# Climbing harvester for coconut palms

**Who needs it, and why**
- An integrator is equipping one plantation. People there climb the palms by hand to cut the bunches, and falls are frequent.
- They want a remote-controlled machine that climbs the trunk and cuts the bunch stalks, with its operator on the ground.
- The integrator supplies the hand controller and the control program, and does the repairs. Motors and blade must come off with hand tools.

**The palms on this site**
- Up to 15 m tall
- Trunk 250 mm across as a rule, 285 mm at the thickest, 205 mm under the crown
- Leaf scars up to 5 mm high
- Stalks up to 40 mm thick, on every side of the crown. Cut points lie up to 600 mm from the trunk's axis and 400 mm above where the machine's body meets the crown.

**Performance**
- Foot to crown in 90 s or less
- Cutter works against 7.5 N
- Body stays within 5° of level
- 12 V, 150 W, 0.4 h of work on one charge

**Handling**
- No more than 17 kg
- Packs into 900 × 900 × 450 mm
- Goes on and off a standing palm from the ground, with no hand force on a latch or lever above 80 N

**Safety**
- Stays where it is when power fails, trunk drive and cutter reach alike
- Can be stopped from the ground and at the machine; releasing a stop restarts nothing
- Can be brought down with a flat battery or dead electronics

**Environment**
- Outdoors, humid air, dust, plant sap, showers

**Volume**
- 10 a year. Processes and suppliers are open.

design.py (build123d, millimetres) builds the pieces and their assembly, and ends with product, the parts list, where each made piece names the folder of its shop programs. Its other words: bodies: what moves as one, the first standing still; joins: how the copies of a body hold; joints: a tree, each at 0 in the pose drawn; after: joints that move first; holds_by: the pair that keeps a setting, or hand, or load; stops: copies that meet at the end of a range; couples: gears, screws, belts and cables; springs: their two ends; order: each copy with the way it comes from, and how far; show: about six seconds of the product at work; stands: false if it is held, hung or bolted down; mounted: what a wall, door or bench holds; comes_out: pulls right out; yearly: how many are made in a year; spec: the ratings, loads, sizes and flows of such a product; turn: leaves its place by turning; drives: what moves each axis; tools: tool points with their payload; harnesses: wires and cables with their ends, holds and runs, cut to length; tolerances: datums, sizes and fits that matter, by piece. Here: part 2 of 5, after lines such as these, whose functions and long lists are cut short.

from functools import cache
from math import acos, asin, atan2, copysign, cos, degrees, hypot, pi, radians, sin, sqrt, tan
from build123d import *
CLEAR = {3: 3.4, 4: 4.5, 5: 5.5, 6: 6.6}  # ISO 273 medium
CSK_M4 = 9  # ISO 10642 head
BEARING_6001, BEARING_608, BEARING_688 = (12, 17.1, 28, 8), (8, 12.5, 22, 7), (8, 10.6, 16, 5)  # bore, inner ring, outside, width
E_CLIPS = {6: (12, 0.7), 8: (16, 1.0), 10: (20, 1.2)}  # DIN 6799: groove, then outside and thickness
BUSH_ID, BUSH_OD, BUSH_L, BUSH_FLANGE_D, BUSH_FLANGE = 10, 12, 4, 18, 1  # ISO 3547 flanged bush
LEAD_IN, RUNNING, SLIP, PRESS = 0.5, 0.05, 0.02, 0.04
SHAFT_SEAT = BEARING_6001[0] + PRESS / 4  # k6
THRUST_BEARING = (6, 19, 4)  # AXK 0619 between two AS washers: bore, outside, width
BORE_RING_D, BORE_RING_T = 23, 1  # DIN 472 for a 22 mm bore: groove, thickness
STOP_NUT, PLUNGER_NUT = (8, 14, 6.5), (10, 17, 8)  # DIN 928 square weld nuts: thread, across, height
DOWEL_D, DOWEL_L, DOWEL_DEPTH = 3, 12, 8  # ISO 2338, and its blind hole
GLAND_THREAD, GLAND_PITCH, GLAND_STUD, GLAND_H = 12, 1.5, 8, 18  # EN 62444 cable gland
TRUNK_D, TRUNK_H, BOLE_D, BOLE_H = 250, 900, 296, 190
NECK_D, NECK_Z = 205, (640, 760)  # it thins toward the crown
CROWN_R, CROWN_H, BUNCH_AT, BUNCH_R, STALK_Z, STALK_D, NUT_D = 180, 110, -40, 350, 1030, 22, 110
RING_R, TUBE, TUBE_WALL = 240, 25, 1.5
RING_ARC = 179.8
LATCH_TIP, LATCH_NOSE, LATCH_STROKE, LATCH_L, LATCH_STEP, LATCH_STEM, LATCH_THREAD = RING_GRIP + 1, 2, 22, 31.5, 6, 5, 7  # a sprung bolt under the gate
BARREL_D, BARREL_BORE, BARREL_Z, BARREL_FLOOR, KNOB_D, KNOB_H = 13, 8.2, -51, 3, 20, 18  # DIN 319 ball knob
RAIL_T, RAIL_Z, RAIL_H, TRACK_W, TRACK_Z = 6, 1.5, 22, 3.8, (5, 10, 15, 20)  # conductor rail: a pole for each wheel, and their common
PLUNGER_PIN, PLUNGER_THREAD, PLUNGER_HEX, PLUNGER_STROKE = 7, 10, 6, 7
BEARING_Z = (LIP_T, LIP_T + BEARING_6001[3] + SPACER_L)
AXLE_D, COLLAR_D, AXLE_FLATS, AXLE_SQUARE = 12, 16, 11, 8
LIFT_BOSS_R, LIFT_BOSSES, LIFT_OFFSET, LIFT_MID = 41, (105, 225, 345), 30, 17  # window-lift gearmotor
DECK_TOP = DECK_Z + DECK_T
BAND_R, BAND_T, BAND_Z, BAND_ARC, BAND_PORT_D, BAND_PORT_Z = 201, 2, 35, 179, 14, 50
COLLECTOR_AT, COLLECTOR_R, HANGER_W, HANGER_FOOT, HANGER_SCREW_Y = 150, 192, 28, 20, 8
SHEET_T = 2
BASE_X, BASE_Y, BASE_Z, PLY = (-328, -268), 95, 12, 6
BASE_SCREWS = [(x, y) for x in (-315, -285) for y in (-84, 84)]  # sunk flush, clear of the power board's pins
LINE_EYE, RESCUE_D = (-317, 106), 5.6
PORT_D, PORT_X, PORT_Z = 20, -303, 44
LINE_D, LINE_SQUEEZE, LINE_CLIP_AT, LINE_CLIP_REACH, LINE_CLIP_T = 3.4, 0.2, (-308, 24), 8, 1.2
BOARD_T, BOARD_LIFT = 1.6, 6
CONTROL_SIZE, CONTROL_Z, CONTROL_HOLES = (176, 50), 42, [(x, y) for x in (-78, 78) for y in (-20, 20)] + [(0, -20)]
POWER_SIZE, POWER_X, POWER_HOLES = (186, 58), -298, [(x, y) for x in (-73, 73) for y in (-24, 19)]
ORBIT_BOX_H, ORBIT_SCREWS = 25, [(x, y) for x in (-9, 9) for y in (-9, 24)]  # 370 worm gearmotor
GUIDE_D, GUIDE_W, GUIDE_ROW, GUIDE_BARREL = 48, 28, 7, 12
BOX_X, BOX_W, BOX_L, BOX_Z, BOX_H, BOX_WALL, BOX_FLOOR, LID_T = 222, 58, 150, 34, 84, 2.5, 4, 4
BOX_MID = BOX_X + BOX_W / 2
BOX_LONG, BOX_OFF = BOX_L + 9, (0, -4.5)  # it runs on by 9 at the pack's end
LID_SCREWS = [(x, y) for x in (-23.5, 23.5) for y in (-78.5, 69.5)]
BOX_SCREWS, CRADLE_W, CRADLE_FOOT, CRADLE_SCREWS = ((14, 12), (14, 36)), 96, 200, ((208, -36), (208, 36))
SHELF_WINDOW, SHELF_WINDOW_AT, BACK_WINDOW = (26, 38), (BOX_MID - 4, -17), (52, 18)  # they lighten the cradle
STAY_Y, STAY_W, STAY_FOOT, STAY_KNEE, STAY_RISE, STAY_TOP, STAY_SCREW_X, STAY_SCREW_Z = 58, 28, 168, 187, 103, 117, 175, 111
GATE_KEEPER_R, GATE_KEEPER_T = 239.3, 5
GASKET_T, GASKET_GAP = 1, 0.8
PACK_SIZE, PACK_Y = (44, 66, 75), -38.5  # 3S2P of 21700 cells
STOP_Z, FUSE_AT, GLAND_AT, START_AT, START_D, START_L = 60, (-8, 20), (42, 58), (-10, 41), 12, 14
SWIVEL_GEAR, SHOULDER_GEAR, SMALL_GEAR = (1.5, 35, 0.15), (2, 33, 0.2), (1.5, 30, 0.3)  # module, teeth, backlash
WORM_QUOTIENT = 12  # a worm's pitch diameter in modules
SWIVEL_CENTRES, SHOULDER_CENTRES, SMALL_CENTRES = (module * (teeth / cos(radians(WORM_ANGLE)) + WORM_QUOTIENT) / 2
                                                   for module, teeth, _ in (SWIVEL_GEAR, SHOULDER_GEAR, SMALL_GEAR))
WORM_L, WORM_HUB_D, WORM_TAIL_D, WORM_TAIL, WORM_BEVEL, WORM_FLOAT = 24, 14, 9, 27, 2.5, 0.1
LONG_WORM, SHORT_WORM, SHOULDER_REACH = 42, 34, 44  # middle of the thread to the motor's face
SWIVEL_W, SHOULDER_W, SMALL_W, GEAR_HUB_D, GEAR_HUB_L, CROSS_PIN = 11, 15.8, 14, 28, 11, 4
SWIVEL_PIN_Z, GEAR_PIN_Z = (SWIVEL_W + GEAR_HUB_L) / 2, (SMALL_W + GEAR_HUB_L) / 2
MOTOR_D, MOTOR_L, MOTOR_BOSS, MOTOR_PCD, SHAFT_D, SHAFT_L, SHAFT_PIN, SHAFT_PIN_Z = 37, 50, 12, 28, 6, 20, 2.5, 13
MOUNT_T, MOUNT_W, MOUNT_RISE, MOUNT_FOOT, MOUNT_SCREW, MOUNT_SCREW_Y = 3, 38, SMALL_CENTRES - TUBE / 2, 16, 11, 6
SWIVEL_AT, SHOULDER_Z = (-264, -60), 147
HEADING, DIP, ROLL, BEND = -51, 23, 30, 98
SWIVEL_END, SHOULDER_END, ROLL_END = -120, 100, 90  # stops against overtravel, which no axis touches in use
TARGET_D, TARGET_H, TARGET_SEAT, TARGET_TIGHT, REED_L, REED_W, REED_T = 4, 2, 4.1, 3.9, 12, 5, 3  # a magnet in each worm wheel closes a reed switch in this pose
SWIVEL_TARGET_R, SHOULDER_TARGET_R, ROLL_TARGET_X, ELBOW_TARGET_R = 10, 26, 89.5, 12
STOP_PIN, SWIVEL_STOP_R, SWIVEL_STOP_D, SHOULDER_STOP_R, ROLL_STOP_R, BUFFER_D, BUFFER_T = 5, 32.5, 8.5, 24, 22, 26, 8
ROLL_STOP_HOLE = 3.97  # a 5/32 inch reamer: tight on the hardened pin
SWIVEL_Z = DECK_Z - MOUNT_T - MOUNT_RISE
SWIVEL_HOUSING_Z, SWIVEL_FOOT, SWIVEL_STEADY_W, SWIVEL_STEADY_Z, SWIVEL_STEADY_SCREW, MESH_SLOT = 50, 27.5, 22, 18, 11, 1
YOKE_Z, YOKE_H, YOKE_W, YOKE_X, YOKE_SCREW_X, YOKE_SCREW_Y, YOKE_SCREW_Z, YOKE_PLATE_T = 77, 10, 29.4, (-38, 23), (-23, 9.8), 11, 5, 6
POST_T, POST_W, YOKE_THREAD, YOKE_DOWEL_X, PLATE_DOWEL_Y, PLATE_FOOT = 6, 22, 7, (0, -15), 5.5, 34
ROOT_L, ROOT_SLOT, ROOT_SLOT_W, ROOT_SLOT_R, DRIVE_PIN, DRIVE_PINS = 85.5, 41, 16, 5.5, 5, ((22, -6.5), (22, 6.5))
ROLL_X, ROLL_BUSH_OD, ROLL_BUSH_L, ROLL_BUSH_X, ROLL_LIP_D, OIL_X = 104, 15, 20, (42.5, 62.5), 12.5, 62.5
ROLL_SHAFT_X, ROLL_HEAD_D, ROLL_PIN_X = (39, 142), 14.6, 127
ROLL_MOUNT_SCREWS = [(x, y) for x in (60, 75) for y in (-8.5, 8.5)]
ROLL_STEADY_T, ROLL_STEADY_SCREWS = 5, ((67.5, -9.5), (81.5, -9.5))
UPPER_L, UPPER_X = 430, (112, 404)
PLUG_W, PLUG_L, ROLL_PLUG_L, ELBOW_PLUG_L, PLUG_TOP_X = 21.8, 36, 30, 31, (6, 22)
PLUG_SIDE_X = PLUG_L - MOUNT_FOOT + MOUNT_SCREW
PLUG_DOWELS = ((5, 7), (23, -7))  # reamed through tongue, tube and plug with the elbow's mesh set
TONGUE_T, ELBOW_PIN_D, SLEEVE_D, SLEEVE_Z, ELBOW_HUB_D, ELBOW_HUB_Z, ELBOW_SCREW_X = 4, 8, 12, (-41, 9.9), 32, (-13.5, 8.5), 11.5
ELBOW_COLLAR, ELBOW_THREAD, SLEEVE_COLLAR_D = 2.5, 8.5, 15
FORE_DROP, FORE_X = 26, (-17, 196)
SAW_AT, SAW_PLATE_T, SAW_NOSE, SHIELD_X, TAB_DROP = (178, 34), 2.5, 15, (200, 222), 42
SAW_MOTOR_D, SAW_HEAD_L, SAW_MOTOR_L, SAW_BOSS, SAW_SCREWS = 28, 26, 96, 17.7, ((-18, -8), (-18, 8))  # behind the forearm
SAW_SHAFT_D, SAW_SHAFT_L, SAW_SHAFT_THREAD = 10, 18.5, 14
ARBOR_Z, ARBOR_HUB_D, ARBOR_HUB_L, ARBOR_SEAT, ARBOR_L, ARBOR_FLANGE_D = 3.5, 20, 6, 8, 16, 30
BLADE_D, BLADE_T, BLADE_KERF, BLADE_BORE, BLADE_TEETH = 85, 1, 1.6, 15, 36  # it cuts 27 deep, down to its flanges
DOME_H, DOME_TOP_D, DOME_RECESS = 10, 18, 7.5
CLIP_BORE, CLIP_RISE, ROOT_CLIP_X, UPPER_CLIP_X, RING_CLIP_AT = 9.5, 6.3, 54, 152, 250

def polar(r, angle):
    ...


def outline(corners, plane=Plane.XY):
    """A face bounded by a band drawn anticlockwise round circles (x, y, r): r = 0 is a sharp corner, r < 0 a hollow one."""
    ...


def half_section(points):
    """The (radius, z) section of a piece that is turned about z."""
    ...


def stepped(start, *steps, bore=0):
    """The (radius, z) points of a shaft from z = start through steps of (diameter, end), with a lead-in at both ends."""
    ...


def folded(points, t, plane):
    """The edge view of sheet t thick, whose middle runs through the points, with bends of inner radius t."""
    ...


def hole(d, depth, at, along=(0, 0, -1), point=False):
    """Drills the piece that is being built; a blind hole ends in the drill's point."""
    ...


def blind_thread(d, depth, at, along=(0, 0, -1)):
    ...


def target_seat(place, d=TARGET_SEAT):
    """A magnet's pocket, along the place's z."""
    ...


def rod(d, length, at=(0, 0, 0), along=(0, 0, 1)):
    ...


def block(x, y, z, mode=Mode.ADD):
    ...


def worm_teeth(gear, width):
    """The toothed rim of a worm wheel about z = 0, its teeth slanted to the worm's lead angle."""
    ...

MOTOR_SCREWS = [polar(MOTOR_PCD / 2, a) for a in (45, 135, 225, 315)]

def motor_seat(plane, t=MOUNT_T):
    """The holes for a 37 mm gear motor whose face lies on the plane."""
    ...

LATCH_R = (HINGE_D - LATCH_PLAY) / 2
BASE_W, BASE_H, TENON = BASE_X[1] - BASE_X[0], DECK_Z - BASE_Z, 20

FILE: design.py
def make_base_floor():
    """x from the outer wall inward, y along the box."""
    with BuildPart() as p:
        block((0, BASE_W), (-BASE_Y, BASE_Y), (0, PLY))
        for side in (-1, 1):
            block((0, PLY), sorted((side * TENON, side * 3 * TENON)), (0, PLY), Mode.SUBTRACT)
            block((TENON, 2 * TENON), sorted((side * BASE_Y, side * (BASE_Y - PLY))), (0, PLY), Mode.SUBTRACT)
        with Locations([Plane((x - BASE_X[0], y), z_dir=(0, 0, -1)) for x, y in BASE_SCREWS]):
            CounterSinkHole(CLEAR[4] / 2, CSK_M4 / 2, counter_sink_angle=90)
        for x, y in POWER_HOLES:
            hole(CLEAR[3], PLY, (POWER_X - y - BASE_X[0], -x, PLY))
    return p.part


def make_base_wall():
    """x along the box, y up from the floor's underside."""
    with BuildPart() as p:
        block((-BASE_Y + PLY, BASE_Y - PLY), (PLY, BASE_H), (0, PLY))
        block((-BASE_Y, BASE_Y), (TENON, 2 * TENON), (0, PLY))
        for side in (-1, 1):
            block(sorted((side * TENON, side * 3 * TENON)), (0, PLY), (0, PLY))
        for x, y in CONTROL_HOLES:
            hole(CLEAR[3], PLY, (x, y + CONTROL_Z - BASE_Z, PLY))
    return p.part


def make_base_end(port=False):
    """x from the outer wall inward, y up. The far one has a port for the leads, and carries the ground line's clip."""
    with BuildPart() as p:
        block((0, BASE_W), (PLY, BASE_H), (0, PLY))
        block((TENON, 2 * TENON), (0, PLY), (0, PLY))
        block((0, PLY), (TENON, 2 * TENON), (0, PLY), Mode.SUBTRACT)
        if port:
            hole(PORT_D, PLY, (PORT_X - BASE_X[0], PORT_Z - BASE_Z, PLY))
            hole(CLEAR[3], PLY, (LINE_CLIP_AT[0] - BASE_X[0], LINE_CLIP_AT[1] - BASE_Z, PLY))
    return p.part


# ---- Battery box
def make_battery_box():
    with BuildPart() as p:
        with BuildSketch(), Locations(BOX_OFF):
            RectangleRounded(BOX_W, BOX_LONG, 3)
        extrude(amount=BOX_H)
        with BuildSketch(Plane.XY.offset(BOX_FLOOR)):
            with Locations(BOX_OFF):
                Rectangle(BOX_W - 2 * BOX_WALL, BOX_LONG - 2 * BOX_WALL)
            with Locations(LID_SCREWS):
                RectangleRounded(9, 9, 1.4, mode=Mode.SUBTRACT)
        extrude(amount=BOX_H, mode=Mode.SUBTRACT)
        with BuildSketch(Plane((3, PACK_Y, BOX_FLOOR))):  # the pack's seat
            Rectangle(PACK_SIZE[0] + 5, PACK_SIZE[1] + 4)
            Rectangle(PACK_SIZE[0] + 0.6, PACK_SIZE[1] + 0.6, mode=Mode.SUBTRACT)
        extrude(amount=14)
        for y in (-STAY_Y, STAY_Y):
            rod(8, 9, (-BOX_W / 2, y, STAY_SCREW_Z - BOX_Z), (1, 0, 0))
            hole(2.3, 9, (-BOX_W / 2, y, STAY_SCREW_Z - BOX_Z), (1, 0, 0))
        for spot in LID_SCREWS:
            hole(4, 9, (*spot, BOX_H))  # for an M3 heat-set insert
        for spot in BOX_SCREWS:
            hole(CLEAR[3], BOX_FLOOR, (*spot, BOX_FLOOR))
        hole(3, BOX_FLOOR, (18, 60, BOX_FLOOR))  # drain and vent
        hole(16.3, BOX_WALL, (8, BOX_L / 2, STOP_Z), (0, -1, 0))  # IEC 60947-5-1, 16 mm
        hole(15.3, BOX_WALL, (FUSE_AT[0], BOX_L / 2, FUSE_AT[1]), (0, -1, 0))
        hole(START_D + 0.3, BOX_WALL, (START_AT[0], BOX_L / 2, START_AT[1]), (0, -1, 0))
        hole(BAND_PORT_D, BOX_WALL, (-BOX_W / 2, *GLAND_AT), (1, 0, 0))
    return p.part


def make_lid_gasket():
    with BuildPart() as p:
        with BuildSketch():
            with Locations(BOX_OFF):
                RectangleRounded(BOX_W, BOX_LONG, 3)
                Rectangle(BOX_W - 2 * BOX_WALL, BOX_LONG - 20, mode=Mode.SUBTRACT)
            with Locations(LID_SCREWS):
                Circle(CLEAR[3] / 2, mode=Mode.SUBTRACT)
        extrude(amount=GASKET_T)
    return p.part


def make_battery_lid():
    with BuildPart() as p:
        with BuildSketch(), Locations(BOX_OFF):
            RectangleRounded(BOX_W, BOX_LONG, 3)
        extrude(amount=LID_T)
        fillet(p.edges().group_by(Axis.Z)[-1], 2.2)
        with BuildSketch(), Locations(BOX_OFF):  # a lip that locates it
            RectangleRounded(BOX_W - 2 * BOX_WALL - 0.6, BOX_LONG - 21, 2)
            Rectangle(BOX_W - 2 * BOX_WALL - 4.6, BOX_LONG - 25, mode=Mode.SUBTRACT)
        extrude(amount=-3)
        with BuildSketch(Plane((3, PACK_Y, 0))):  # ribs that keep the pack down
            with GridLocations(0, 30, 1, 2):
                Rectangle(30, 2.5)
        extrude(amount=BOX_FLOOR + PACK_SIZE[2] + 0.3 - BOX_H - GASKET_GAP)
        with Locations([(*spot, LID_T) for spot in LID_SCREWS]):
            CounterBoreHole(CLEAR[3] / 2, 3.1, 2)
    return p.part


def make_battery_cradle():
    """It hangs from the deck: a brace from the ring below would tie the turret fast."""
    x, low, high = BOX_X - SHEET_T / 2 - 2, BOX_Z - SHEET_T / 2, DECK_TOP + SHEET_T / 2
    with BuildPart() as p:
        extrude(folded([(CRADLE_FOOT, high), (x, high), (x, low), (BOX_X + BOX_W - 8, low)], SHEET_T, Plane.XZ), CRADLE_W / 2, both=True)
        for plane, centre, size in ((Plane.XY.offset(low), SHELF_WINDOW_AT, SHELF_WINDOW), (Plane.YZ.offset(x), (0, (low + high) / 2), BACK_WINDOW)):
            with BuildSketch(plane), Locations(centre):
                RectangleRounded(*size, 5)
            extrude(amount=SHEET_T, both=True, mode=Mode.SUBTRACT)
        for spot in CRADLE_SCREWS:
            hole(CLEAR[4], SHEET_T, (*spot, DECK_TOP + SHEET_T))
        for bx, by in BOX_SCREWS:
            hole(CLEAR[3], SHEET_T, (BOX_MID + bx, by, BOX_Z))
    return p.part


def make_gate_keeper():
    """Under the cradle, just outside the rack's teeth: it keeps this half of the turret on its rack when the ring is open."""
    (x, y0), (_, y1) = BOX_SCREWS
    with BuildPart() as p:
        with BuildSketch():
            with Locations((BOX_MID + x + 7, (y0 + y1) / 2)):
                RectangleRounded(45, y1 - y0 + 14, 3, align=(Align.MAX, Align.CENTER))
            Circle(GATE_KEEPER_R, mode=Mode.SUBTRACT)
        extrude(amount=GATE_KEEPER_T)
        fillet(p.edges().filter_by(Axis.Z).sort_by(Axis.X)[:2], 4)
        for y in (y0, y1):
            hole(CLEAR[3], GATE_KEEPER_T, (BOX_MID + x, y, GATE_KEEPER_T))
    return p.part


def make_battery_stay():
    x, z = BOX_X - SHEET_T / 2, DECK_TOP + SHEET_T / 2
    with BuildPart() as p:
        extrude(folded([(STAY_FOOT, z), (STAY_KNEE, z), (x, STAY_RISE), (x, STAY_TOP)], SHEET_T, Plane.XZ), STAY_W / 2, both=True)
        hole(CLEAR[4], SHEET_T, (STAY_SCREW_X, 0, DECK_TOP + SHEET_T))
        hole(CLEAR[3], SHEET_T, (BOX_X, 0, STAY_SCREW_Z), (-1, 0, 0))
    return p.part


# ---- Worm stages
# Each worm: its gear, reach, the thickness of its motor's plate, its tail's diameter, and the face of its steady
SWIVEL_WORM = (SWIVEL_GEAR, LONG_WORM, MOUNT_T, BUSH_ID - RUNNING, SWIVEL_STEADY_Z - BUSH_FLANGE)
SHOULDER_WORM = (SHOULDER_GEAR, SHOULDER_REACH, YOKE_PLATE_T, BUSH_ID - RUNNING, YOKE_X[1] - BUSH_FLANGE)
ROLL_WORM = (SMALL_GEAR, SHORT_WORM, MOUNT_T, WORM_TAIL_D, TUBE / 2)
ELBOW_WORM = (SMALL_GEAR, LONG_WORM, MOUNT_T, WORM_TAIL_D, None)


def worm_thread(gear):
    """Tip and root diameters, lead, and the groove's width at the root."""
    module, _, backlash = gear
    return module * (WORM_QUOTIENT + 2), module * (WORM_QUOTIENT - 2.5), pi * module, (pi * module + backlash) / 2 - 2.5 * module * tan(radians(20))


def worm_profile(gear, reach, plate, tail, steady):
    """The hub ends on a needle bearing, and a shoulder on the tail meets the steady. The thread's ends are bevelled."""
    tip = worm_thread(gear)[0]
    points = stepped(plate + THRUST_BEARING[2] - reach, (WORM_HUB_D, -WORM_L / 2), (tip, WORM_L / 2),
                     *([(WORM_HUB_D, steady - WORM_FLOAT)] if steady else []), (tail, WORM_TAIL))
    return [(r, z - copysign(WORM_BEVEL, z) if r == tip / 2 else z) for r, z in points]


def make_worm(gear, reach, *ends):
    """One right-hand start about z; the groove crosses +x at z = 0. The motor's face lies at z = -reach."""
    tip, core, lead, width = worm_thread(gear)
    root, out, start = core / 2, tip / 2 + 0.3, -3 * lead
    mouth = width / 2 + (out - root) * tan(radians(20))
    groove = half_section([(root, start - width / 2), (out, start - mouth), (out, start + mouth), (root, start + width / 2)])
    turn = Solid.sweep(groove, Edge.make_helix(lead, lead, root, (0, 0, start)), is_frenet=True)
    with BuildPart() as p:
        revolve(Rot(0, 0, 45) * half_section(worm_profile(gear, reach, *ends)), Axis.Z)
        for k in range(6):
            add(Pos(0, 0, k * lead) * turn, mode=Mode.SUBTRACT)
        hole(SHAFT_D, SHAFT_L + 1, (0, 0, -reach), (0, 0, 1), point=True)
        hole(SHAFT_PIN, WORM_HUB_D, (0, WORM_HUB_D / 2, SHAFT_PIN_Z - reach), (0, -1, 0))
    return p.part


ROLL_STOP_TIP = ROLL_STOP_R - CROSS_PIN / 10
ROLL_CLOCK = degrees(asin(TUBE / 2 / hypot(ROLL_STOP_TIP, CROSS_PIN / 2)) - atan2(CROSS_PIN / 2, ROLL_STOP_TIP)) + 90 - ROLL_END
# The magnet's place in the wheels of swivel, shoulder, roll and elbow
TARGETS = [Pos(*polar(SWIVEL_TARGET_R, 180 - HEADING), -SWIVEL_W / 2 - GEAR_HUB_L), Pos(*polar(SHOULDER_TARGET_R, 270 + DIP), SHOULDER_W / 2) * Rot(180, 0, 0),
           Rot(0, 0, -90 - ROLL - ROLL_CLOCK) * Pos(GEAR_HUB_D / 2, 0, ROLL_TARGET_X - ROLL_X) * Rot(0, -90, 0),
           Pos(*polar(ELBOW_TARGET_R, 180 - BEND), ELBOW_HUB_Z[1]) * Rot(180, 0, 0)]


def make_worm_wheel(gear, width, stage):
    """For swivel and roll: pinned through its hub to a 12 mm shaft."""
    with BuildPart() as p:
        add(worm_teeth(gear, width))
        rod(GEAR_HUB_D, GEAR_HUB_L, (0, 0, -width / 2), (0, 0, -1))
        hole(AXLE_D, width + GEAR_HUB_L, (0, 0, width / 2))
        hole(CROSS_PIN, GEAR_HUB_D, (0, GEAR_HUB_D / 2, -(width + GEAR_HUB_L) / 2), (0, -1, 0))
        target_seat(TARGETS[stage], TARGET_SEAT if stage else TARGET_TIGHT)
    return p.part


ELBOW_HUB_PROFILE = stepped(ELBOW_HUB_Z[0], (ELBOW_HUB_D, ELBOW_HUB_Z[1]))


def make_elbow_wheel():
    low, high = ELBOW_HUB_Z
    with BuildPart() as p:
        add(worm_teeth(SMALL_GEAR, SMALL_W))
        revolve(half_section(ELBOW_HUB_PROFILE), Axis.Z)
        hole(SLEEVE_D, high - low, (0, 0, high))
        for x in (-ELBOW_SCREW_X, ELBOW_SCREW_X):
            blind_thread(4, 17, (x, 0, low), (0, 0, 1))
        target_seat(TARGETS[3])
    return p.part


SHOULDER_STOP = polar(SHOULDER_STOP_R, 270 - SHOULDER_END - degrees(asin((POST_W + STOP_PIN) / 2 / SHOULDER_STOP_R)))


def make_shoulder_wheel():
    with BuildPart() as p:
        add(worm_teeth(SHOULDER_GEAR, SHOULDER_W))
        hole(BUSH_ID + 0.2, SHOULDER_W, (0, 0, SHOULDER_W / 2))
        hole(STOP_PIN, SHOULDER_W, (*SHOULDER_STOP, SHOULDER_W / 2))
        for spot in DRIVE_PINS:
            hole(DRIVE_PIN, SHOULDER_W, (*spot, SHOULDER_W / 2))
        target_seat(TARGETS[1])
    return p.part


def make_motor_bracket():
    """For swivel and elbow: the motor's face lies on z = 0, the foot on x = MOUNT_RISE."""
    x, z = MOUNT_RISE - MOUNT_T / 2, MOUNT_T / 2
    with BuildPart() as p:
        extrude(folded([(-MOUNT_W / 2, z), (x, z), (x, MOUNT_FOOT)], MOUNT_T, Plane.XZ), MOUNT_W / 2, both=True)
        fillet(p.edges().filter_by(Axis.Z).group_by(Axis.X)[0] + p.edges().filter_by(Axis.X).group_by(Axis.Z)[-1], 4)
        motor_seat(Plane.XY)
        for y in (-MOUNT_SCREW_Y, MOUNT_SCREW_Y):
            hole(CLEAR[4], MOUNT_T, (MOUNT_RISE, y, MOUNT_SCREW), (-1, 0, 0))
    return p.part


def make_swivel_steady():
    """The worm's axis is z. The long foot lies between deck and motor bracket, so that the whole drive slides as one."""
    x, z, half = MOUNT_RISE + MOUNT_T / 2, SWIVEL_STEADY_Z + MOUNT_T / 2, SWIVEL_STEADY_W / 2
    with BuildPart() as p:
        extrude(folded([(-half, z), (x, z), (x, -LONG_WORM)], MOUNT_T, Plane.XZ), half, both=True)
        fillet(p.edges().filter_by(Axis.Z).group_by(Axis.X)[0], 8)
        hole(BUSH_OD, MOUNT_T, (0, 0, SWIVEL_STEADY_Z + MOUNT_T))
        for d, y, z in ((4, 0, SWIVEL_STEADY_SCREW), *[(CLEAR[4], y, MOUNT_SCREW - LONG_WORM) for y in (-MOUNT_SCREW_Y, MOUNT_SCREW_Y)]):
            hole(d, MOUNT_T, (MOUNT_RISE, y, z), (1, 0, 0))
    return p.part


# ---- Shoulder yoke: x is the way the arm heads, z the swivel axis
SWIVEL_PROFILE = stepped(SWIVEL_FOOT, (AXLE_D - RUNNING, SWIVEL_HOUSING_Z), (SHAFT_SEAT, SWIVEL_HOUSING_Z + BEARING_Z[1] + BEARING_6001[3]),
                         (COLLAR_D, YOKE_Z), (AXLE_D - SLIP, YOKE_Z + YOKE_H))


def make_swivel_shaft():
    with BuildPart() as p:
        revolve(half_section(SWIVEL_PROFILE), Axis.Z)
        for z in (SWIVEL_Z - SWIVEL_PIN_Z, YOKE_Z + YOKE_H / 2):
            hole(CROSS_PIN, COLLAR_D, (0, COLLAR_D / 2, z), (0, -1, 0))
    return p.part


def make_yoke_block():
    with BuildPart() as p:
        block(YOKE_X, (-YOKE_W / 2, YOKE_W / 2), (0, YOKE_H))
        hole(AXLE_D, YOKE_H, (0, 0, YOKE_H))
        chamfer(p.edges().filter_by(GeomType.CIRCLE).sort_by(Axis.Z)[0], LEAD_IN)
        hole(STOP_PIN, YOKE_H, (-SWIVEL_STOP_R, 0, YOKE_H))
        for x, d in [(x, CROSS_PIN) for x in YOKE_DOWEL_X] + [(x, 5) for x in YOKE_SCREW_X]:
            hole(d, YOKE_W, (x, YOKE_W / 2, YOKE_H / 2), (0, -1, 0))
        for x, way in zip(YOKE_X, (1, -1)):
            for side in (-1, 1):
                blind_thread(4, YOKE_THREAD, (x, side * YOKE_SCREW_Y, YOKE_SCREW_Z), (way, 0, 0))
                hole(DOWEL_D, DOWEL_DEPTH, (x, side * PLATE_DOWEL_Y, YOKE_SCREW_Z), (way, 0, 0), point=True)
    return p.part


def make_yoke_post():
    """Flat; the shoulder axis is z."""
    foot = YOKE_Z - SHOULDER_Z
    with BuildPart() as p:
        extrude(outline([(0, 0, POST_W / 2), (-POST_W / 2 - 8, foot + 20, -8), (-27, foot + 8, 3), (-28, foot + 2, 2), (15, foot + 2, 2),
                         (14, foot + 8, 3), (POST_W / 2 + 8, foot + 20, -8)]), POST_T / 2, both=True)
        hole(BUSH_ID, POST_T, (0, 0, POST_T / 2))
        for x, d in [(x, CROSS_PIN) for x in YOKE_DOWEL_X] + [(x, CLEAR[5]) for x in YOKE_SCREW_X]:
            hole(d, POST_T, (x, foot + YOKE_H / 2, POST_T / 2))
    return p.part


WORM_FOOT = YOKE_Z + SHOULDER_CENTRES - SHOULDER_Z  # the yoke's underside, from the shoulder worm's axis


def yoke_plate(r):
    """A plate round the shoulder worm's axis, screwed and dowelled to an end of the yoke. 660 N of thrust at a stall bend it with 115 MPa."""
    x = PLATE_FOOT / 2 - 2
    knees = [[(side * x, WORM_FOOT + YOKE_H - 1, 2)] if r < x else [] for side in (-1, 1)]
    extrude(outline([(0, 0, r), *knees[0], (-x, WORM_FOOT + 1, 2), (x, WORM_FOOT + 1, 2), *knees[1]]), YOKE_PLATE_T)
    for side in (-1, 1):
        for d, y in ((CLEAR[4], YOKE_SCREW_Y), (DOWEL_D, PLATE_DOWEL_Y)):
            hole(d, YOKE_PLATE_T, (side * y, WORM_FOOT + YOKE_SCREW_Z, YOKE_PLATE_T))


def make_shoulder_motor_plate():
    with BuildPart() as p:
        yoke_plate(MOUNT_W / 2)
        motor_seat(Plane.XY, YOKE_PLATE_T)
    return p.part


def make_worm_steady():
    with BuildPart() as p:  # it bears the tail of the shoulder's worm
        yoke_plate(10)
        hole(BUSH_OD, YOKE_PLATE_T, (0, 0, YOKE_PLATE_T))
    return p.part


SHOULDER_GRIP = YOKE_W + 2 * POST_T
SHOULDER_RELIEF = (6.2, SHOULDER_GRIP - 1, SHOULDER_GRIP + 1.5)
SHOULDER_PIN_PROFILE = stepped(-4, (COLLAR_D, 0), (BUSH_ID - RUNNING, SHOULDER_RELIEF[1]), SHOULDER_RELIEF[::2], (8, SHOULDER_GRIP + 15))


def make_shoulder_pin():
    """Its lock nut sets the joint's end play."""
    with BuildPart() as p:
        revolve(half_section(SHOULDER_PIN_PROFILE), Axis.Z)
    return p.part


# ---- Arm: x along each link
def make_arm_root():
    """A fork round the shoulder wheel, bored from the fork for the roll shaft's bushes, which stop on a lip."""
    with BuildPart() as p:
        extrude(outline([(0, 0, TUBE / 2), (ROOT_L, -TUBE / 2, 0), (ROOT_L, TUBE / 2, 0)], Plane.XZ), TUBE / 2, both=True)
        with BuildSketch():
            RectangleRounded(2 * ROOT_SLOT, ROOT_SLOT_W, ROOT_SLOT_R)
        extrude(amount=TUBE, both=True, mode=Mode.SUBTRACT)
        hole(BUSH_OD, TUBE, (0, TUBE / 2, 0), (0, -1, 0))
        for x, z in DRIVE_PINS:
            hole(DRIVE_PIN, TUBE, (x, TUBE / 2, z), (0, -1, 0))
        hole(ROLL_BUSH_OD, ROLL_BUSH_X[1] + ROLL_BUSH_L, (0, 0, 0), (1, 0, 0), point=True)
        hole(ROLL_LIP_D, ROLL_BUSH_L, (ROOT_L, 0, 0), (-1, 0, 0))
        hole(4, TUBE / 2, (OIL_X, 0, TUBE / 2))
        for x, z in ROLL_STEADY_SCREWS:
            blind_thread(3, 7, (x, TUBE / 2, z), (0, -1, 0))
        for spot in ROLL_MOUNT_SCREWS:
            blind_thread(3, 7, (*spot, -TUBE / 2), (0, 0, 1))
    return p.part


def make_roll_bracket():
    """Under the arm root, in its frame."""
    y, z, knee = -SHORT_WORM + MOUNT_T / 2, -TUBE / 2 - MOUNT_T / 2, -SHORT_WORM + 12
    x0, x1 = ROLL_MOUNT_SCREWS[0][0] - 6, ROLL_MOUNT_SCREWS[-1][0] + 6
    with BuildPart() as p:
        extrude(folded([(knee, z), (y, z), (y, -SMALL_CENTRES - MOUNT_W / 2)], MOUNT_T, Plane.YZ.offset(x0)), ROLL_X + MOUNT_W / 2 - x0, dir=(1, 0, 0))
        fillet(p.edges().filter_by(Axis.Y).group_by(Axis.Z)[0], MOUNT_W / 2)
        extrude(outline([(x0, knee, 0), (x1, knee, 0), (x1 - 3, 9.2, 3), (x0 + 3, 9.2, 3)], Plane.XY.offset(z)), MOUNT_T / 2, both=True)
        motor_seat(Plane((ROLL_X, -SHORT_WORM, -SMALL_CENTRES), z_dir=(0, 1, 0)))
        for spot in ROLL_MOUNT_SCREWS:
            hole(CLEAR[3], MOUNT_T, (*spot, -TUBE / 2))
    return p.part


def make_roll_steady():
    """Flat on the arm root's side. It bears the tail of the roll's worm, and the roll's stop pin lands on it."""
    (x0, z), (x1, _) = ROLL_STEADY_SCREWS
    with BuildPart() as p:
        extrude(outline([(x0 - 2, -2, 3), (x0, z - 1, 5), (x1 + 3, -25, 5), (ROLL_X, -SMALL_CENTRES, 8.5), (ROLL_X - 6, -20.5, -2), (ROLL_X - 10, -12, 2),
                         (ROOT_L + 2, -7.5, -2), (ROOT_L - 3, -2, 3)]), ROLL_STEADY_T)
        hole(WORM_TAIL_D + 0.2, ROLL_STEADY_T, (ROLL_X, -SMALL_CENTRES, ROLL_STEADY_T))
        for spot in ROLL_STEADY_SCREWS:
            hole(CLEAR[3], ROLL_STEADY_T, (*spot, ROLL_STEADY_T))
    return p.part


ROLL_PROFILE = stepped(ROLL_SHAFT_X[0], (ROLL_HEAD_D, ROLL_BUSH_X[0] - WORM_FLOAT), (AXLE_D - RUNNING, ROLL_SHAFT_X[1]))


def make_roll_shaft():
    """Along z. Its head lies behind the bushes and keeps the arm in."""
    with BuildPart() as p:
        revolve(half_section(ROLL_PROFILE), Axis.Z)
        for d, z, a in ((ROLL_STOP_HOLE, ROLL_X - GEAR_PIN_Z, 90 + ROLL_CLOCK), (CROSS_PIN, ROLL_PIN_X, 90)):
            hole(d, AXLE_D, (*polar(AXLE_D / 2, a), z), polar(-1, a))
    return p.part


def arm_section(x):
    with BuildSketch(Plane.YZ.offset(x)) as s:
        Rectangle(TUBE, TUBE)
        Rectangle(TUBE - 2 * TUBE_WALL, TUBE - 2 * TUBE_WALL, mode=Mode.SUBTRACT)
    return s.sketch


def make_upper_arm():
    x0, x1 = UPPER_X
    with BuildPart() as p:
        extrude(arm_section(x0), x1 - x0)
        hole(CROSS_PIN + 0.2, TUBE, (ROLL_PIN_X, TUBE / 2, 0), (0, -1, 0))
        for x in PLUG_TOP_X:
            hole(CLEAR[4], TUBE_WALL, (x1 - PLUG_L + x, 0, TUBE / 2))
        for x, y in PLUG_DOWELS:
            hole(DOWEL_D, TUBE_WALL, (x1 - PLUG_L + x, y, TUBE / 2))
        hole(CLEAR[4], TUBE_WALL, (UPPER_L + BUFFER_X, 0, -TUBE / 2), (0, 0, 1))
        for z in (-MOUNT_SCREW_Y, MOUNT_SCREW_Y):
            hole(CLEAR[4], TUBE, (x1 - PLUG_L + PLUG_SIDE_X, TUBE / 2, z), (0, -1, 0))
    return p.part


def make_forearm():
    x0, x1 = FORE_X
    with BuildPart() as p:
        extrude(arm_section(x0), x1 - x0)
        hole(SLEEVE_D + 0.2, TUBE, (0, 0, TUBE / 2))
        for x in (-ELBOW_SCREW_X, ELBOW_SCREW_X):
            hole(CLEAR[4], TUBE, (x, 0, TUBE / 2))
        for x in PLUG_TOP_X:
            hole(CLEAR[4], TUBE_WALL, (x1 - PLUG_L + x, 0, TUBE / 2))
    return p.part


def make_roll_plug():
    half = PLUG_W / 2
    with BuildPart() as p:
        block((0, ROLL_PLUG_L), (-half, half), (-half, half))
        fillet(p.edges().filter_by(Axis.X), 1)
        hole(AXLE_D, ROLL_PLUG_L, (0, 0, 0), (1, 0, 0))
        hole(CROSS_PIN, PLUG_W, (ROLL_PIN_X - UPPER_X[0], half, 0), (0, -1, 0))
    return p.part


def make_end_plug():
    """It fills a tube's end, takes the screws and keeps the walls from crushing."""
    half = PLUG_W / 2
    with BuildPart() as p:
        block((0, PLUG_L), (-half, half), (-half, half))
        fillet(p.edges().filter_by(Axis.X), 1)
        for x in PLUG_TOP_X:
            hole(4, PLUG_W, (x, 0, half))
        for x, y in PLUG_DOWELS:
            hole(DOWEL_D, DOWEL_DEPTH, (x, y, half), point=True)
        for z in (-MOUNT_SCREW_Y, MOUNT_SCREW_Y):
            hole(CLEAR[4], PLUG_W, (PLUG_SIDE_X, half, z), (0, -1, 0))
    return p.part


def make_elbow_plug():
    """It lies in the forearm's root, round the sleeve and the two screws."""
    half = PLUG_W / 2
    with BuildPart() as p:
        block((0, ELBOW_PLUG_L), (-half, half), (-half, half))
        fillet(p.edges().filter_by(Axis.X), 1)
        for x, d in ((-ELBOW_SCREW_X, CLEAR[4]), (0, SLEEVE_D + 0.2), (ELBOW_SCREW_X, CLEAR[4])):
            hole(d, PLUG_W, (ELBOW_PLUG_L / 2 + x, 0, half))
    return p.part


TONGUE_SCREWS = [UPPER_X[1] - PLUG_L + x - UPPER_L for x in PLUG_TOP_X]
TONGUE_DOWELS = [(UPPER_X[1] - PLUG_L + x - UPPER_L, y) for x, y in PLUG_DOWELS]
BUFFER_X, BUFFER_PROFILE = TONGUE_SCREWS[1], stepped(0, (BUFFER_D, BUFFER_T), bore=CLEAR[4])
ELBOW_END = 180 - degrees(asin((BUFFER_D + TUBE) / 2 / -BUFFER_X))


def make_elbow_buffer():
    """Under the upper arm's end: the folded forearm meets it."""
    with BuildPart() as p:
        revolve(half_section(BUFFER_PROFILE), Axis.Z)
    return p.part


def make_elbow_tongue():
    """It reaches from the upper arm's top over the elbow wheel; the elbow axis is z."""
    back, neck = TONGUE_SCREWS[0] - 5, UPPER_X[1] - UPPER_L
    with BuildPart() as p:
        extrude(outline([(0, 0, 9.5), (neck, 8, 3), (back, 8, 3), (back, -8, 3), (neck, -8, 3)]), TONGUE_T)
        hole(ELBOW_PIN_D, TONGUE_T, (0, 0, TONGUE_T))
        for x in TONGUE_SCREWS:
            hole(CLEAR[4], TONGUE_T, (x, 0, TONGUE_T))
        for spot in TONGUE_DOWELS:
            hole(DOWEL_D, TONGUE_T, (*spot, TONGUE_T))
    return p.part


ELBOW_GRIP = TUBE / 2 - ELBOW_COLLAR - SLEEVE_Z[0] + 0.2
ELBOW_GROOVE = (6, ELBOW_GRIP, ELBOW_GRIP + E_CLIPS[6][1] + 0.1)
ELBOW_PIN_PROFILE = stepped(0.3 - TONGUE_T - ELBOW_COLLAR, (ELBOW_PIN_D - RUNNING, -ELBOW_COLLAR), (COLLAR_D, 0), (ELBOW_PIN_D - RUNNING, ELBOW_GRIP),
                            ELBOW_GROOVE[::2], (ELBOW_PIN_D - RUNNING, ELBOW_GROOVE[2] + 2.5))


def make_elbow_pin():
    """A screw draws its collar against the tongue; the sleeve stands on its clip."""
    with BuildPart() as p:
        revolve(half_section(ELBOW_PIN_PROFILE), Axis.Z)
        blind_thread(5, ELBOW_THREAD, (0, 0, ELBOW_PIN_PROFILE[0][1]), (0, 0, 1))
    return p.part


SLEEVE_PROFILE = stepped(SLEEVE_Z[0], (SLEEVE_COLLAR_D, -FORE_DROP - TUBE / 2), (SLEEVE_D + 2 * PRESS, SLEEVE_Z[1]), bore=ELBOW_PIN_D)


def make_elbow_sleeve():
    """It goes in from below: forearm and wheel are shut in between its collar and the pin's."""
    with BuildPart() as p:
        revolve(half_section(SLEEVE_PROFILE), Axis.Z)
    return p.part


def make_saw_plate():
    """On the forearm's top (z = 0). It carries the motor, backs the far rim of the blade, and ends in a pierced tab."""
    (sx, sy), (x0, x1), t = SAW_AT, SHIELD_X, SAW_PLATE_T
    back, tab, knee = FORE_X[1] - PLUG_L, -TUBE / 2 - 5, -TUBE / 2 + 2
    with BuildPart() as p:
        extrude(folded([(knee, t / 2), (tab, t / 2), (tab, -TAB_DROP)], t, Plane.YZ.offset(x0)), x1 - x0, dir=(1, 0, 0))
        extrude(outline([(back + 3, knee + 3, 3), (x1, knee, 0), (x1 + 2, sy - 25, 6), (x1 - 1, sy + 40, 3), (x0 + 8, sy + 40, 3),
                         (x0 - 1, sy + SAW_NOSE + 6, -6), (sx - SAW_HEAD_L + 6, sy + SAW_NOSE - 6, 6), (sx - SAW_HEAD_L + 6, sy - SAW_NOSE, 6)]), t)
        hole(SAW_BOSS + 0.3, t, (sx, sy, t))
        for spot in [*[(sx + x, sy + y) for x, y in SAW_SCREWS], *[(back + x, 0) for x in PLUG_TOP_X]]:
            hole(CLEAR[4], t, (*spot, t))
        for d, z in ((CLEAR[3], -14), (9, -25), (CLEAR[3], -36)):
            hole(d, 2 * t, ((x0 + x1) / 2, tab - t, z), (0, 1, 0))
    return p.part


ARBOR_PROFILE = stepped(0, (ARBOR_HUB_D, ARBOR_HUB_L), (ARBOR_FLANGE_D, ARBOR_SEAT), (BLADE_BORE - RUNNING, ARBOR_L), bore=SAW_SHAFT_D)


def make_saw_arbor():
    """The blade screw goes into the spindle and draws flange, blade and arbor against its shoulder; the set screw only drives."""
    with BuildPart() as p:
        revolve(half_section(ARBOR_PROFILE), Axis.Z)
        hole(3, ARBOR_HUB_D / 2, (0, ARBOR_HUB_D / 2, ARBOR_HUB_L / 2), (0, -1, 0))
    return p.part


DOME_PROFILE = [(ARBOR_FLANGE_D / 2, 5), (ARBOR_FLANGE_D / 2 - 2, 8.5), (DOME_TOP_D / 2, DOME_H)]


def make_blade_flange():
    seat, screw = BLADE_BORE / 2 + 0.1, CLEAR[6] / 2
    with BuildPart() as p:
        revolve(half_section([(seat, 0), (ARBOR_FLANGE_D / 2, 0), *DOME_PROFILE, (screw, DOME_H), (screw, DOME_RECESS), (seat, DOME_RECESS)]), Axis.Z)
    return p.part


def make_board(size, holes, aerial=None):
    with BuildPart() as p:
        with BuildSketch():
            Rectangle(*size)
            with Locations(holes):
                Circle(1.6, mode=Mode.SUBTRACT)
        extrude(amount=BOARD_T)
        if aerial:
            hole(1.5, BOARD_T, (*aerial, BOARD_T))
    return p.part

# ---- Bought parts
def make_trunk():
    """The palm that it climbs, with the foot of its crown and one bunch."""
    out, tip = Vector(polar(1, BUNCH_AT)), Vector(*polar(BUNCH_R, BUNCH_AT), STALK_Z)
    with BuildPart() as p:
        revolve(half_section([(0, 0), (BOLE_D / 2, 0), (TRUNK_D / 2, BOLE_H), (TRUNK_D / 2, NECK_Z[0]), (NECK_D / 2, NECK_Z[1]),
                              (NECK_D / 2, TRUNK_H), (CROWN_R, TRUNK_H + CROWN_H), (NECK_D / 2, STALK_Z + STALK_D), (0, STALK_Z + STALK_D)]), Axis.Z)
        rod(STALK_D, BUNCH_R, (0, 0, STALK_Z), out)
        rod(2 * STALK_D, NUT_D, tip + (0, 0, STALK_D), (0, 0, -1))
        with Locations([tip + (*polar(0.6 * NUT_D, BUNCH_AT + a), -0.7 * NUT_D) for a in (0, 120, 240)]):
            Sphere(NUT_D / 2)
    return p.part


def socket(across, z):
    with BuildSketch(Plane.XY.offset(z)) as s:
        RegularPolygon(across / 2, 6, major_radius=False)
    return s.sketch


@cache
def make_screw(kind, d, length):
    """ISO 7380 button, ISO 4762 cap, ISO 10642 countersunk, ISO 4026 set, or a pan-head or countersunk tapping screw."""
    r, tip = d / 2, [(0, -length), (0.38 * d, -length), (d / 2, 0.12 * d - length)]
    if kind == "button":
        rim, top = {3: 2.85, 4: 3.8, 5: 4.75, 6: 5.25, 8: 7}[d], 0.55 * d
        head = [(r, 0), (rim, 0), (rim, 0.15 * top), (0.9 * rim, 0.4 * top), (0.7 * rim, 0.75 * top), (0.48 * rim, top)]
    elif kind == "cap":
        rim, top = {5: 4.25, 6: 5}[d], d
        head = [(r, 0), (rim, 0), (rim, 0.9 * d), (0.9 * rim, top)]
    elif kind == "countersunk":
        head, top = [(r, r - CSK_M4 / 2), (CSK_M4 / 2, 0)], 0
    elif kind == "tapping":
        tip, head, top = [(0, -length), (0.3, -length), (r, 0.8 * d - length)], [(r, 0), (2.75, 0), (2.75, 1.4), (1.8, 2.4)], 2.4
    elif kind == "sunk tapping":
        tip, head, top = [(0, -length), (0.3, -length), (r, d - length)], [(r, -r), (d, 0)], 0
    else:
        head, top = [(r, 0)], 0
    with BuildPart() as p:
        revolve(half_section(tip + head + [(0, top)]), Axis.Z)
        extrude(socket({"cap": 0.8, "set": 0.5}.get(kind, 0.64) * d, top), -(0.55 if kind in ("cap", "set") else 0.36) * d, mode=Mode.SUBTRACT)
    return p.part


@cache
def make_nut(d, across, height, collar=0):
    with BuildPart() as p:
        extrude(socket(across, 0), height)
        if collar:
            rod(0.9 * across, collar, (0, 0, height))
        hole(d, height + collar, (0, 0, height + collar))
    return p.part


@cache
def make_sleeve(bore, outside, length):
    """A washer, spacer, plain bush or bearing ring."""
    with BuildPart() as p:
        rod(outside, length)
        hole(bore, length, (0, 0, length))
    return p.part


def make_inner_ring(bore, ring, outside, width):
    return make_sleeve(bore, ring, width)


def make_outer_ring(bore, ring, outside, width):
    return make_sleeve(ring + 0.2, outside, width)


@cache
def make_dowel(d, length):
    with BuildPart() as p:
        rod(d, length)
        chamfer(p.edges().filter_by(GeomType.CIRCLE), d / 10)
    return p.part


def make_spring_pin():
    """ISO 8752, as fitted: it is sold 0.35 over its drilled hole."""
    with BuildPart() as p:
        rod(SHAFT_PIN, WORM_HUB_D)
        chamfer(p.edges().filter_by(GeomType.CIRCLE), SHAFT_PIN / 10)
        hole(0.6 * SHAFT_PIN, WORM_HUB_D, (0, 0, WORM_HUB_D))
        block((0, SHAFT_PIN), (-0.1, 0.1), (0, WORM_HUB_D), Mode.SUBTRACT)
    return p.part


@cache
def make_e_clip(groove):
    outside, t = E_CLIPS[groove]
    with BuildPart() as p:
        rod(outside, t)
        hole(groove, t, (0, 0, t))
        block((0, outside), (-0.43 * groove, 0.43 * groove), (0, t), Mode.SUBTRACT)
    return p.part


def make_bore_ring():
    with BuildPart() as p:
        rod(BORE_RING_D, BORE_RING_T)
        hole(BORE_RING_D - 5, BORE_RING_T, (0, 0, BORE_RING_T))
        block((0, BORE_RING_D), (-3, 3), (0, BORE_RING_T), Mode.SUBTRACT)
    return p.part


def make_weld_nut(d, across, height):
    with BuildPart() as p:
        block((-across / 2, across / 2), (-across / 2, across / 2), (0, height))
        hole(d, height, (0, 0, height))
    return p.part


def make_plunger_body():
    """It seats on z = 0, its M10 thread below."""
    with BuildPart() as p:
        extrude(socket(12, 0), PLUNGER_HEX)
        rod(PLUNGER_NUT[0], PLUNGER_THREAD, along=(0, 0, -1))
        hole(PLUNGER_PIN + RUNNING, PLUNGER_HEX + PLUNGER_THREAD, (0, 0, PLUNGER_HEX))
    return p.part


def make_plunger_knob():
    """Pin and knob, drawn back and turned into their rest notch."""
    under = PLUNGER_HEX + PLUNGER_STROKE
    with BuildPart() as p:
        revolve(half_section(stepped(-PLUNGER_THREAD, (PLUNGER_PIN, under), (25, under + 10))), Axis.Z)
    return p.part


def make_standoff():
    with BuildPart() as p:
        extrude(socket(5, 0), BOARD_LIFT)
        rod(3, 10, along=(0, 0, -1))
        hole(3, BOARD_LIFT - 1, (0, 0, BOARD_LIFT))
    return p.part


def make_insert():
    with BuildPart() as p:
        rod(4, 6, along=(0, 0, -1))
        hole(3, 6, (0, 0, 0))
    return p.part


def make_flanged_bush():
    with BuildPart() as p:
        rod(BUSH_FLANGE_D, BUSH_FLANGE)
        rod(BUSH_OD, BUSH_L, along=(0, 0, -1))
        hole(BUSH_ID, BUSH_L + BUSH_FLANGE, (0, 0, BUSH_FLANGE))
    return p.part


def make_roll_bush():
    with BuildPart() as p:
        revolve(half_section(stepped(0, (ROLL_BUSH_OD, ROLL_BUSH_L), bore=AXLE_D)), Axis.Z)
    return p.part


def make_latch_pin():
    """A detent pin with a waisted knob, which lies below z = 0."""
    with BuildPart() as p:
        revolve(half_section(stepped(-KNOB_H, (KNOB_D, -13), (10, -2.5), (16, 0), (2 * LATCH_R, 16))), Axis.Z)
    return p.part


def make_latch_knob():
    with BuildPart() as p:
        with Locations((0, 0, KNOB_H - KNOB_D / 2)):
            Sphere(KNOB_D / 2)
        split(bisect_by=Plane.XY)
        hole(LATCH_STEM, LATCH_THREAD, (0, 0, 0), (0, 0, 1))
    return p.part


def make_guide_wheel():
    r, pitch, half = GUIDE_D / 2, (GUIDE_D - GUIDE_BARREL) / 2, 9.5
    end = sqrt(r**2 - half**2)
    with BuildPart() as p:
        Cylinder(pitch - GUIDE_BARREL / 2 - 0.5, GUIDE_W)
        Cylinder(pitch + 2, 1.6)
        for k in range(8):
            plane = Plane.XY.rotated((0, 0, 45 * k)).offset(GUIDE_ROW * (-1) ** k)
            with BuildSketch(plane):
                with BuildLine():
                    ThreePointArc((end, -half), (r, 0), (end, half))
                    Polyline((end, half), (pitch, half), (pitch, -half), (end, -half))
                make_face()
            revolve(axis=Axis(plane.from_local_coords((pitch, 0)), plane.y_dir))
            extrude(outline([(4, 4, 0), (pitch + 2, half - 0.2, 0), (pitch, half + 3, 0), (half + 3, pitch, 0), (half - 0.2, pitch + 2, 0)], plane), 3, both=True)
        Hole(BEARING_688[1] / 2 + 0.1)
    return p.part


def make_magnet(d, height):
    with BuildPart() as p:
        rod(d, height)
    return p.part


def make_gland():
    """Its cap is done up on the rescue line."""
    with BuildPart() as p:
        revolve(half_section(stepped(-GLAND_STUD, (GLAND_THREAD, 5), (14, GLAND_H))), Axis.Z)
        for z, height in ((0, 3.5), (5, 8)):
            extrude(socket(15, z), height)
        hole(RESCUE_D - LINE_SQUEEZE, GLAND_H, (0, 0, GLAND_H))
        hole(7, GLAND_STUD + 5, (0, 0, 5))
    return p.part


def make_grommet(wall):
    with BuildPart() as p:
        revolve(half_section(stepped(-2, (BAND_PORT_D + 4, 0), (BAND_PORT_D, wall), (BAND_PORT_D + 1.6, wall + 1.5), bore=10)), Axis.Z)
    return p.part


def make_lift_motor(side):
    """A car's window-lift gearmotor: mounting face on z = 0, output on the z axis, can along +x."""
    y = -side * LIFT_OFFSET
    with BuildPart() as p:
        with BuildSketch(Plane((52, y, LIFT_MID), (0, 1, 0), (1, 0, 0))):
            Circle(21)
            Rectangle(42, 30, mode=Mode.INTERSECT)
        extrude(amount=70)
        fillet(p.edges().group_by(Axis.X)[-1], 3)
        rod(15, 12, (122, y, LIFT_MID), (1, 0, 0))
        block((38, 52), (y - 23, y + 23), (1, 33))
        block((42, 62), sorted((y - side * 19, y - side * 33)), (8, 26))
        rod(20, 64, (-24, y, LIFT_MID), (1, 0, 0))
        revolve(half_section([(0, 4), (33, 4), (33, 25), (30, 28), (12, 28), (10, 31), (0, 31)]), Axis.Z)
        for a in LIFT_BOSSES:
            spot = polar(LIFT_BOSS_R, -side * a)
            extrude(outline([(*spot, 6), (*polar(24, -side * a), 8)], Plane.XY.offset(6)), 12)
            rod(13, 20, spot)
            hole(6, 16, spot, (0, 0, 1))
        hole(20.2, 8, (0, 0, 4), (0, 0, 1))
        hole(53, 10, (0, 0, 12), (0, 0, 1))
    return p.part


def make_lift_output():
    with BuildPart() as p:
        rod(20, 12, (0, 0, 2))
        rod(52, 9.8, (0, 0, 12.1))
        Box(AXLE_SQUARE + 0.1, AXLE_SQUARE + 0.1, 32, mode=Mode.SUBTRACT)
    return p.part


def make_gearmotor():
    """37 mm gearhead, motor can and encoder cap, behind the face z = 0."""
    with BuildPart() as p:
        revolve(half_section(stepped(-MOTOR_L, (34, -41), (32, -21), (MOTOR_D, 0), (MOTOR_BOSS, 3))), Axis.Z)
        hole(SHAFT_D + 0.05, 13, (0, 0, 3))
        for spot in MOTOR_SCREWS:
            hole(3, 8, spot)
    return p.part


def make_gearmotor_shaft():
    with BuildPart() as p:
        revolve(half_section(stepped(-9.9, (SHAFT_D - 0.02, SHAFT_L))), Axis.Z)
        hole(SHAFT_PIN, SHAFT_D, (0, SHAFT_D / 2, SHAFT_PIN_Z), (0, -1, 0))
    return p.part


def make_orbit_motor():
    """A flat worm gearmotor that hangs from z = 0, its output pointing down."""
    with BuildPart() as p:
        block((-16, 16), (-15, 31), (-ORBIT_BOX_H, 0))
        fillet(p.edges().filter_by(Axis.Z), 3)
        rod(24, 40, (0, 31, -ORBIT_BOX_H / 2), (0, 1, 0))
        hole(SHAFT_D + 0.05, 15, (0, 0, -ORBIT_BOX_H), (0, 0, 1))
        for spot in ORBIT_SCREWS:
            hole(3, 7, spot)
    return p.part


def make_flat_shaft(d, inside, outside):
    """A motor's shaft with a flat on +x."""
    with BuildPart() as p:
        revolve(half_section(stepped(0.1 - inside, (d - 0.02, outside))), Axis.Z)
        block((d / 2 - 0.5, d), (-d, d), (2, outside), Mode.SUBTRACT)
    return p.part


def make_saw_motor():
    """A bevel head under the face z = 0; motor and driver lie along -x."""
    r = SAW_MOTOR_D / 2
    with BuildPart() as p:
        extrude(outline([(0, 0, r), (-SAW_HEAD_L, r, 0), (-SAW_HEAD_L, -r, 0)]), -SAW_MOTOR_D - 1)
        fillet(p.edges().group_by(Axis.Z)[0].sort_by(Axis.X)[1:], 4)
        rod(SAW_MOTOR_D - 0.4, SAW_MOTOR_L - SAW_HEAD_L, (-SAW_HEAD_L, 0, -r - 0.5), (-1, 0, 0))
        rod(SAW_BOSS, 2)
        hole(14.2, 22, (0, 0, 2))
        for spot in SAW_SCREWS:
            hole(4, 8, spot)
    return p.part


def make_saw_spindle():
    with BuildPart() as p:
        revolve(half_section(stepped(-19.9, (14.1, ARBOR_Z), (SAW_SHAFT_D - SLIP, SAW_SHAFT_L))), Axis.Z)
        block((-SAW_SHAFT_D, SAW_SHAFT_D), (SAW_SHAFT_D / 2 - 0.5, SAW_SHAFT_D), (ARBOR_Z, SAW_SHAFT_L), Mode.SUBTRACT)
        hole(6, SAW_SHAFT_THREAD, (0, 0, SAW_SHAFT_L))
    return p.part


def make_saw_blade():
    step, r = 360 / BLADE_TEETH, BLADE_D / 2
    with BuildPart() as p:
        with BuildSketch():
            Polygon([polar(r - dip, step * k) for k in range(BLADE_TEETH) for dip in (0.3, 3)], align=None)
            Circle(BLADE_BORE / 2, mode=Mode.SUBTRACT)
        extrude(amount=BLADE_T)
        with BuildSketch(Plane.XY.offset(BLADE_T / 2)):
            with PolarLocations(r - 1.25, BLADE_TEETH):
                Rectangle(2.5, 1.2)
        extrude(amount=BLADE_KERF / 2, both=True)
    return p.part


def make_conductor_rail():
    r = RING_R - TUBE
    with BuildPart() as p:
        with BuildSketch(Plane.XZ.rotated((0, 0, -RING_ARC / 2))):
            with Locations((r, RAIL_Z)):
                Rectangle(RAIL_T, RAIL_H, align=(Align.MAX, Align.MIN))
            with Locations([(r - RAIL_T, z) for z in TRACK_Z]):
                Rectangle(4, TRACK_W, mode=Mode.SUBTRACT)
        revolve(axis=Axis.Z, revolution_arc=RING_ARC)
    return p.part


def make_collector():
    """Four sprung copper-graphite brushes in one holder."""
    with BuildPart() as p:
        for z in TRACK_Z:
            block((COLLECTOR_R, RING_R), (-12, 12), (z - TRACK_W / 2 + 0.5, z + TRACK_W / 2 - 0.5))
        Cylinder(RING_R - TUBE - RAIL_T + 2, 2 * TUBE, mode=Mode.INTERSECT)
        block((COLLECTOR_R, COLLECTOR_R + 13), (-HANGER_W / 2, HANGER_W / 2), (RAIL_Z, RAIL_Z + RAIL_H))
        for y in (-HANGER_SCREW_Y, HANGER_SCREW_Y):
            hole(3, 8, (COLLECTOR_R, 1.25 * y, RAIL_Z + RAIL_H / 2), (1, 0, 0))
    return p.part


def make_battery():
    with BuildPart() as p:
        with BuildSketch():
            RectangleRounded(*PACK_SIZE[:2], 9)
        extrude(amount=PACK_SIZE[2])
    return p.part


def make_stop_button():
    """The panel's face is z = 0."""
    with BuildPart() as p:
        revolve(half_section([(0, -24), (8, -24), (8, 0), (10, 0), (10, 4), (6, 4), (6, 10), (15, 10), (15, 15), (11, 19), (0, 20)]), Axis.Z)
    return p.part


def make_start_button():
    with BuildPart() as p:
        revolve(half_section(stepped(-START_L, (START_D, 0), (15, 2), (9, 3))), Axis.Z)
    return p.part


def make_fuse_holder():
    with BuildPart() as p:
        revolve(half_section(stepped(-30, (15, 0), (19, 3), (14, 12))), Axis.Z)
    return p.part


def make_home_sensor():
    with BuildPart() as p:
        block((-8, 0), (-10, 10), (0, 6))
    return p.part


def make_axis_switch():
    """Its leads leave along x."""
    with BuildPart() as p:
        block((-REED_L / 2, REED_L / 2), (-REED_W / 2, REED_W / 2), (0, REED_T))
    return p.part


def make_aerial():
    with BuildPart() as p:
        revolve(half_section(stepped(-2.6, (1.4, 0), (3, 4), (7, 14), (5.5, 42))), Axis.Z)
    return p.part


def make_cable_clip():
    with BuildPart() as p:
        block((-6, 6), (-7, 7), (0, 1.2))
        rod(CLIP_BORE + 2.4, 6, (-3, 0, CLIP_RISE), (1, 0, 0))
        hole(CLIP_BORE, 6, (-3, 0, CLIP_RISE), (1, 0, 0))
    return p.part


def make_line_clip():
    """A P-clip: its screw is the z axis, and the line runs along y."""
    loop = (LINE_CLIP_REACH, -4, LINE_D / 2 + LINE_CLIP_T)
    with BuildPart() as p:
        block((-4, LINE_CLIP_REACH), (-4, 4), (0, 2 * LINE_CLIP_T))
        rod(LINE_D + 2 * LINE_CLIP_T, 8, loop, (0, 1, 0))
        hole(LINE_D - LINE_SQUEEZE, 8, loop, (0, 1, 0))
        hole(CLEAR[3], 2 * LINE_CLIP_T, (0, 0, 2 * LINE_CLIP_T))
    return p.part
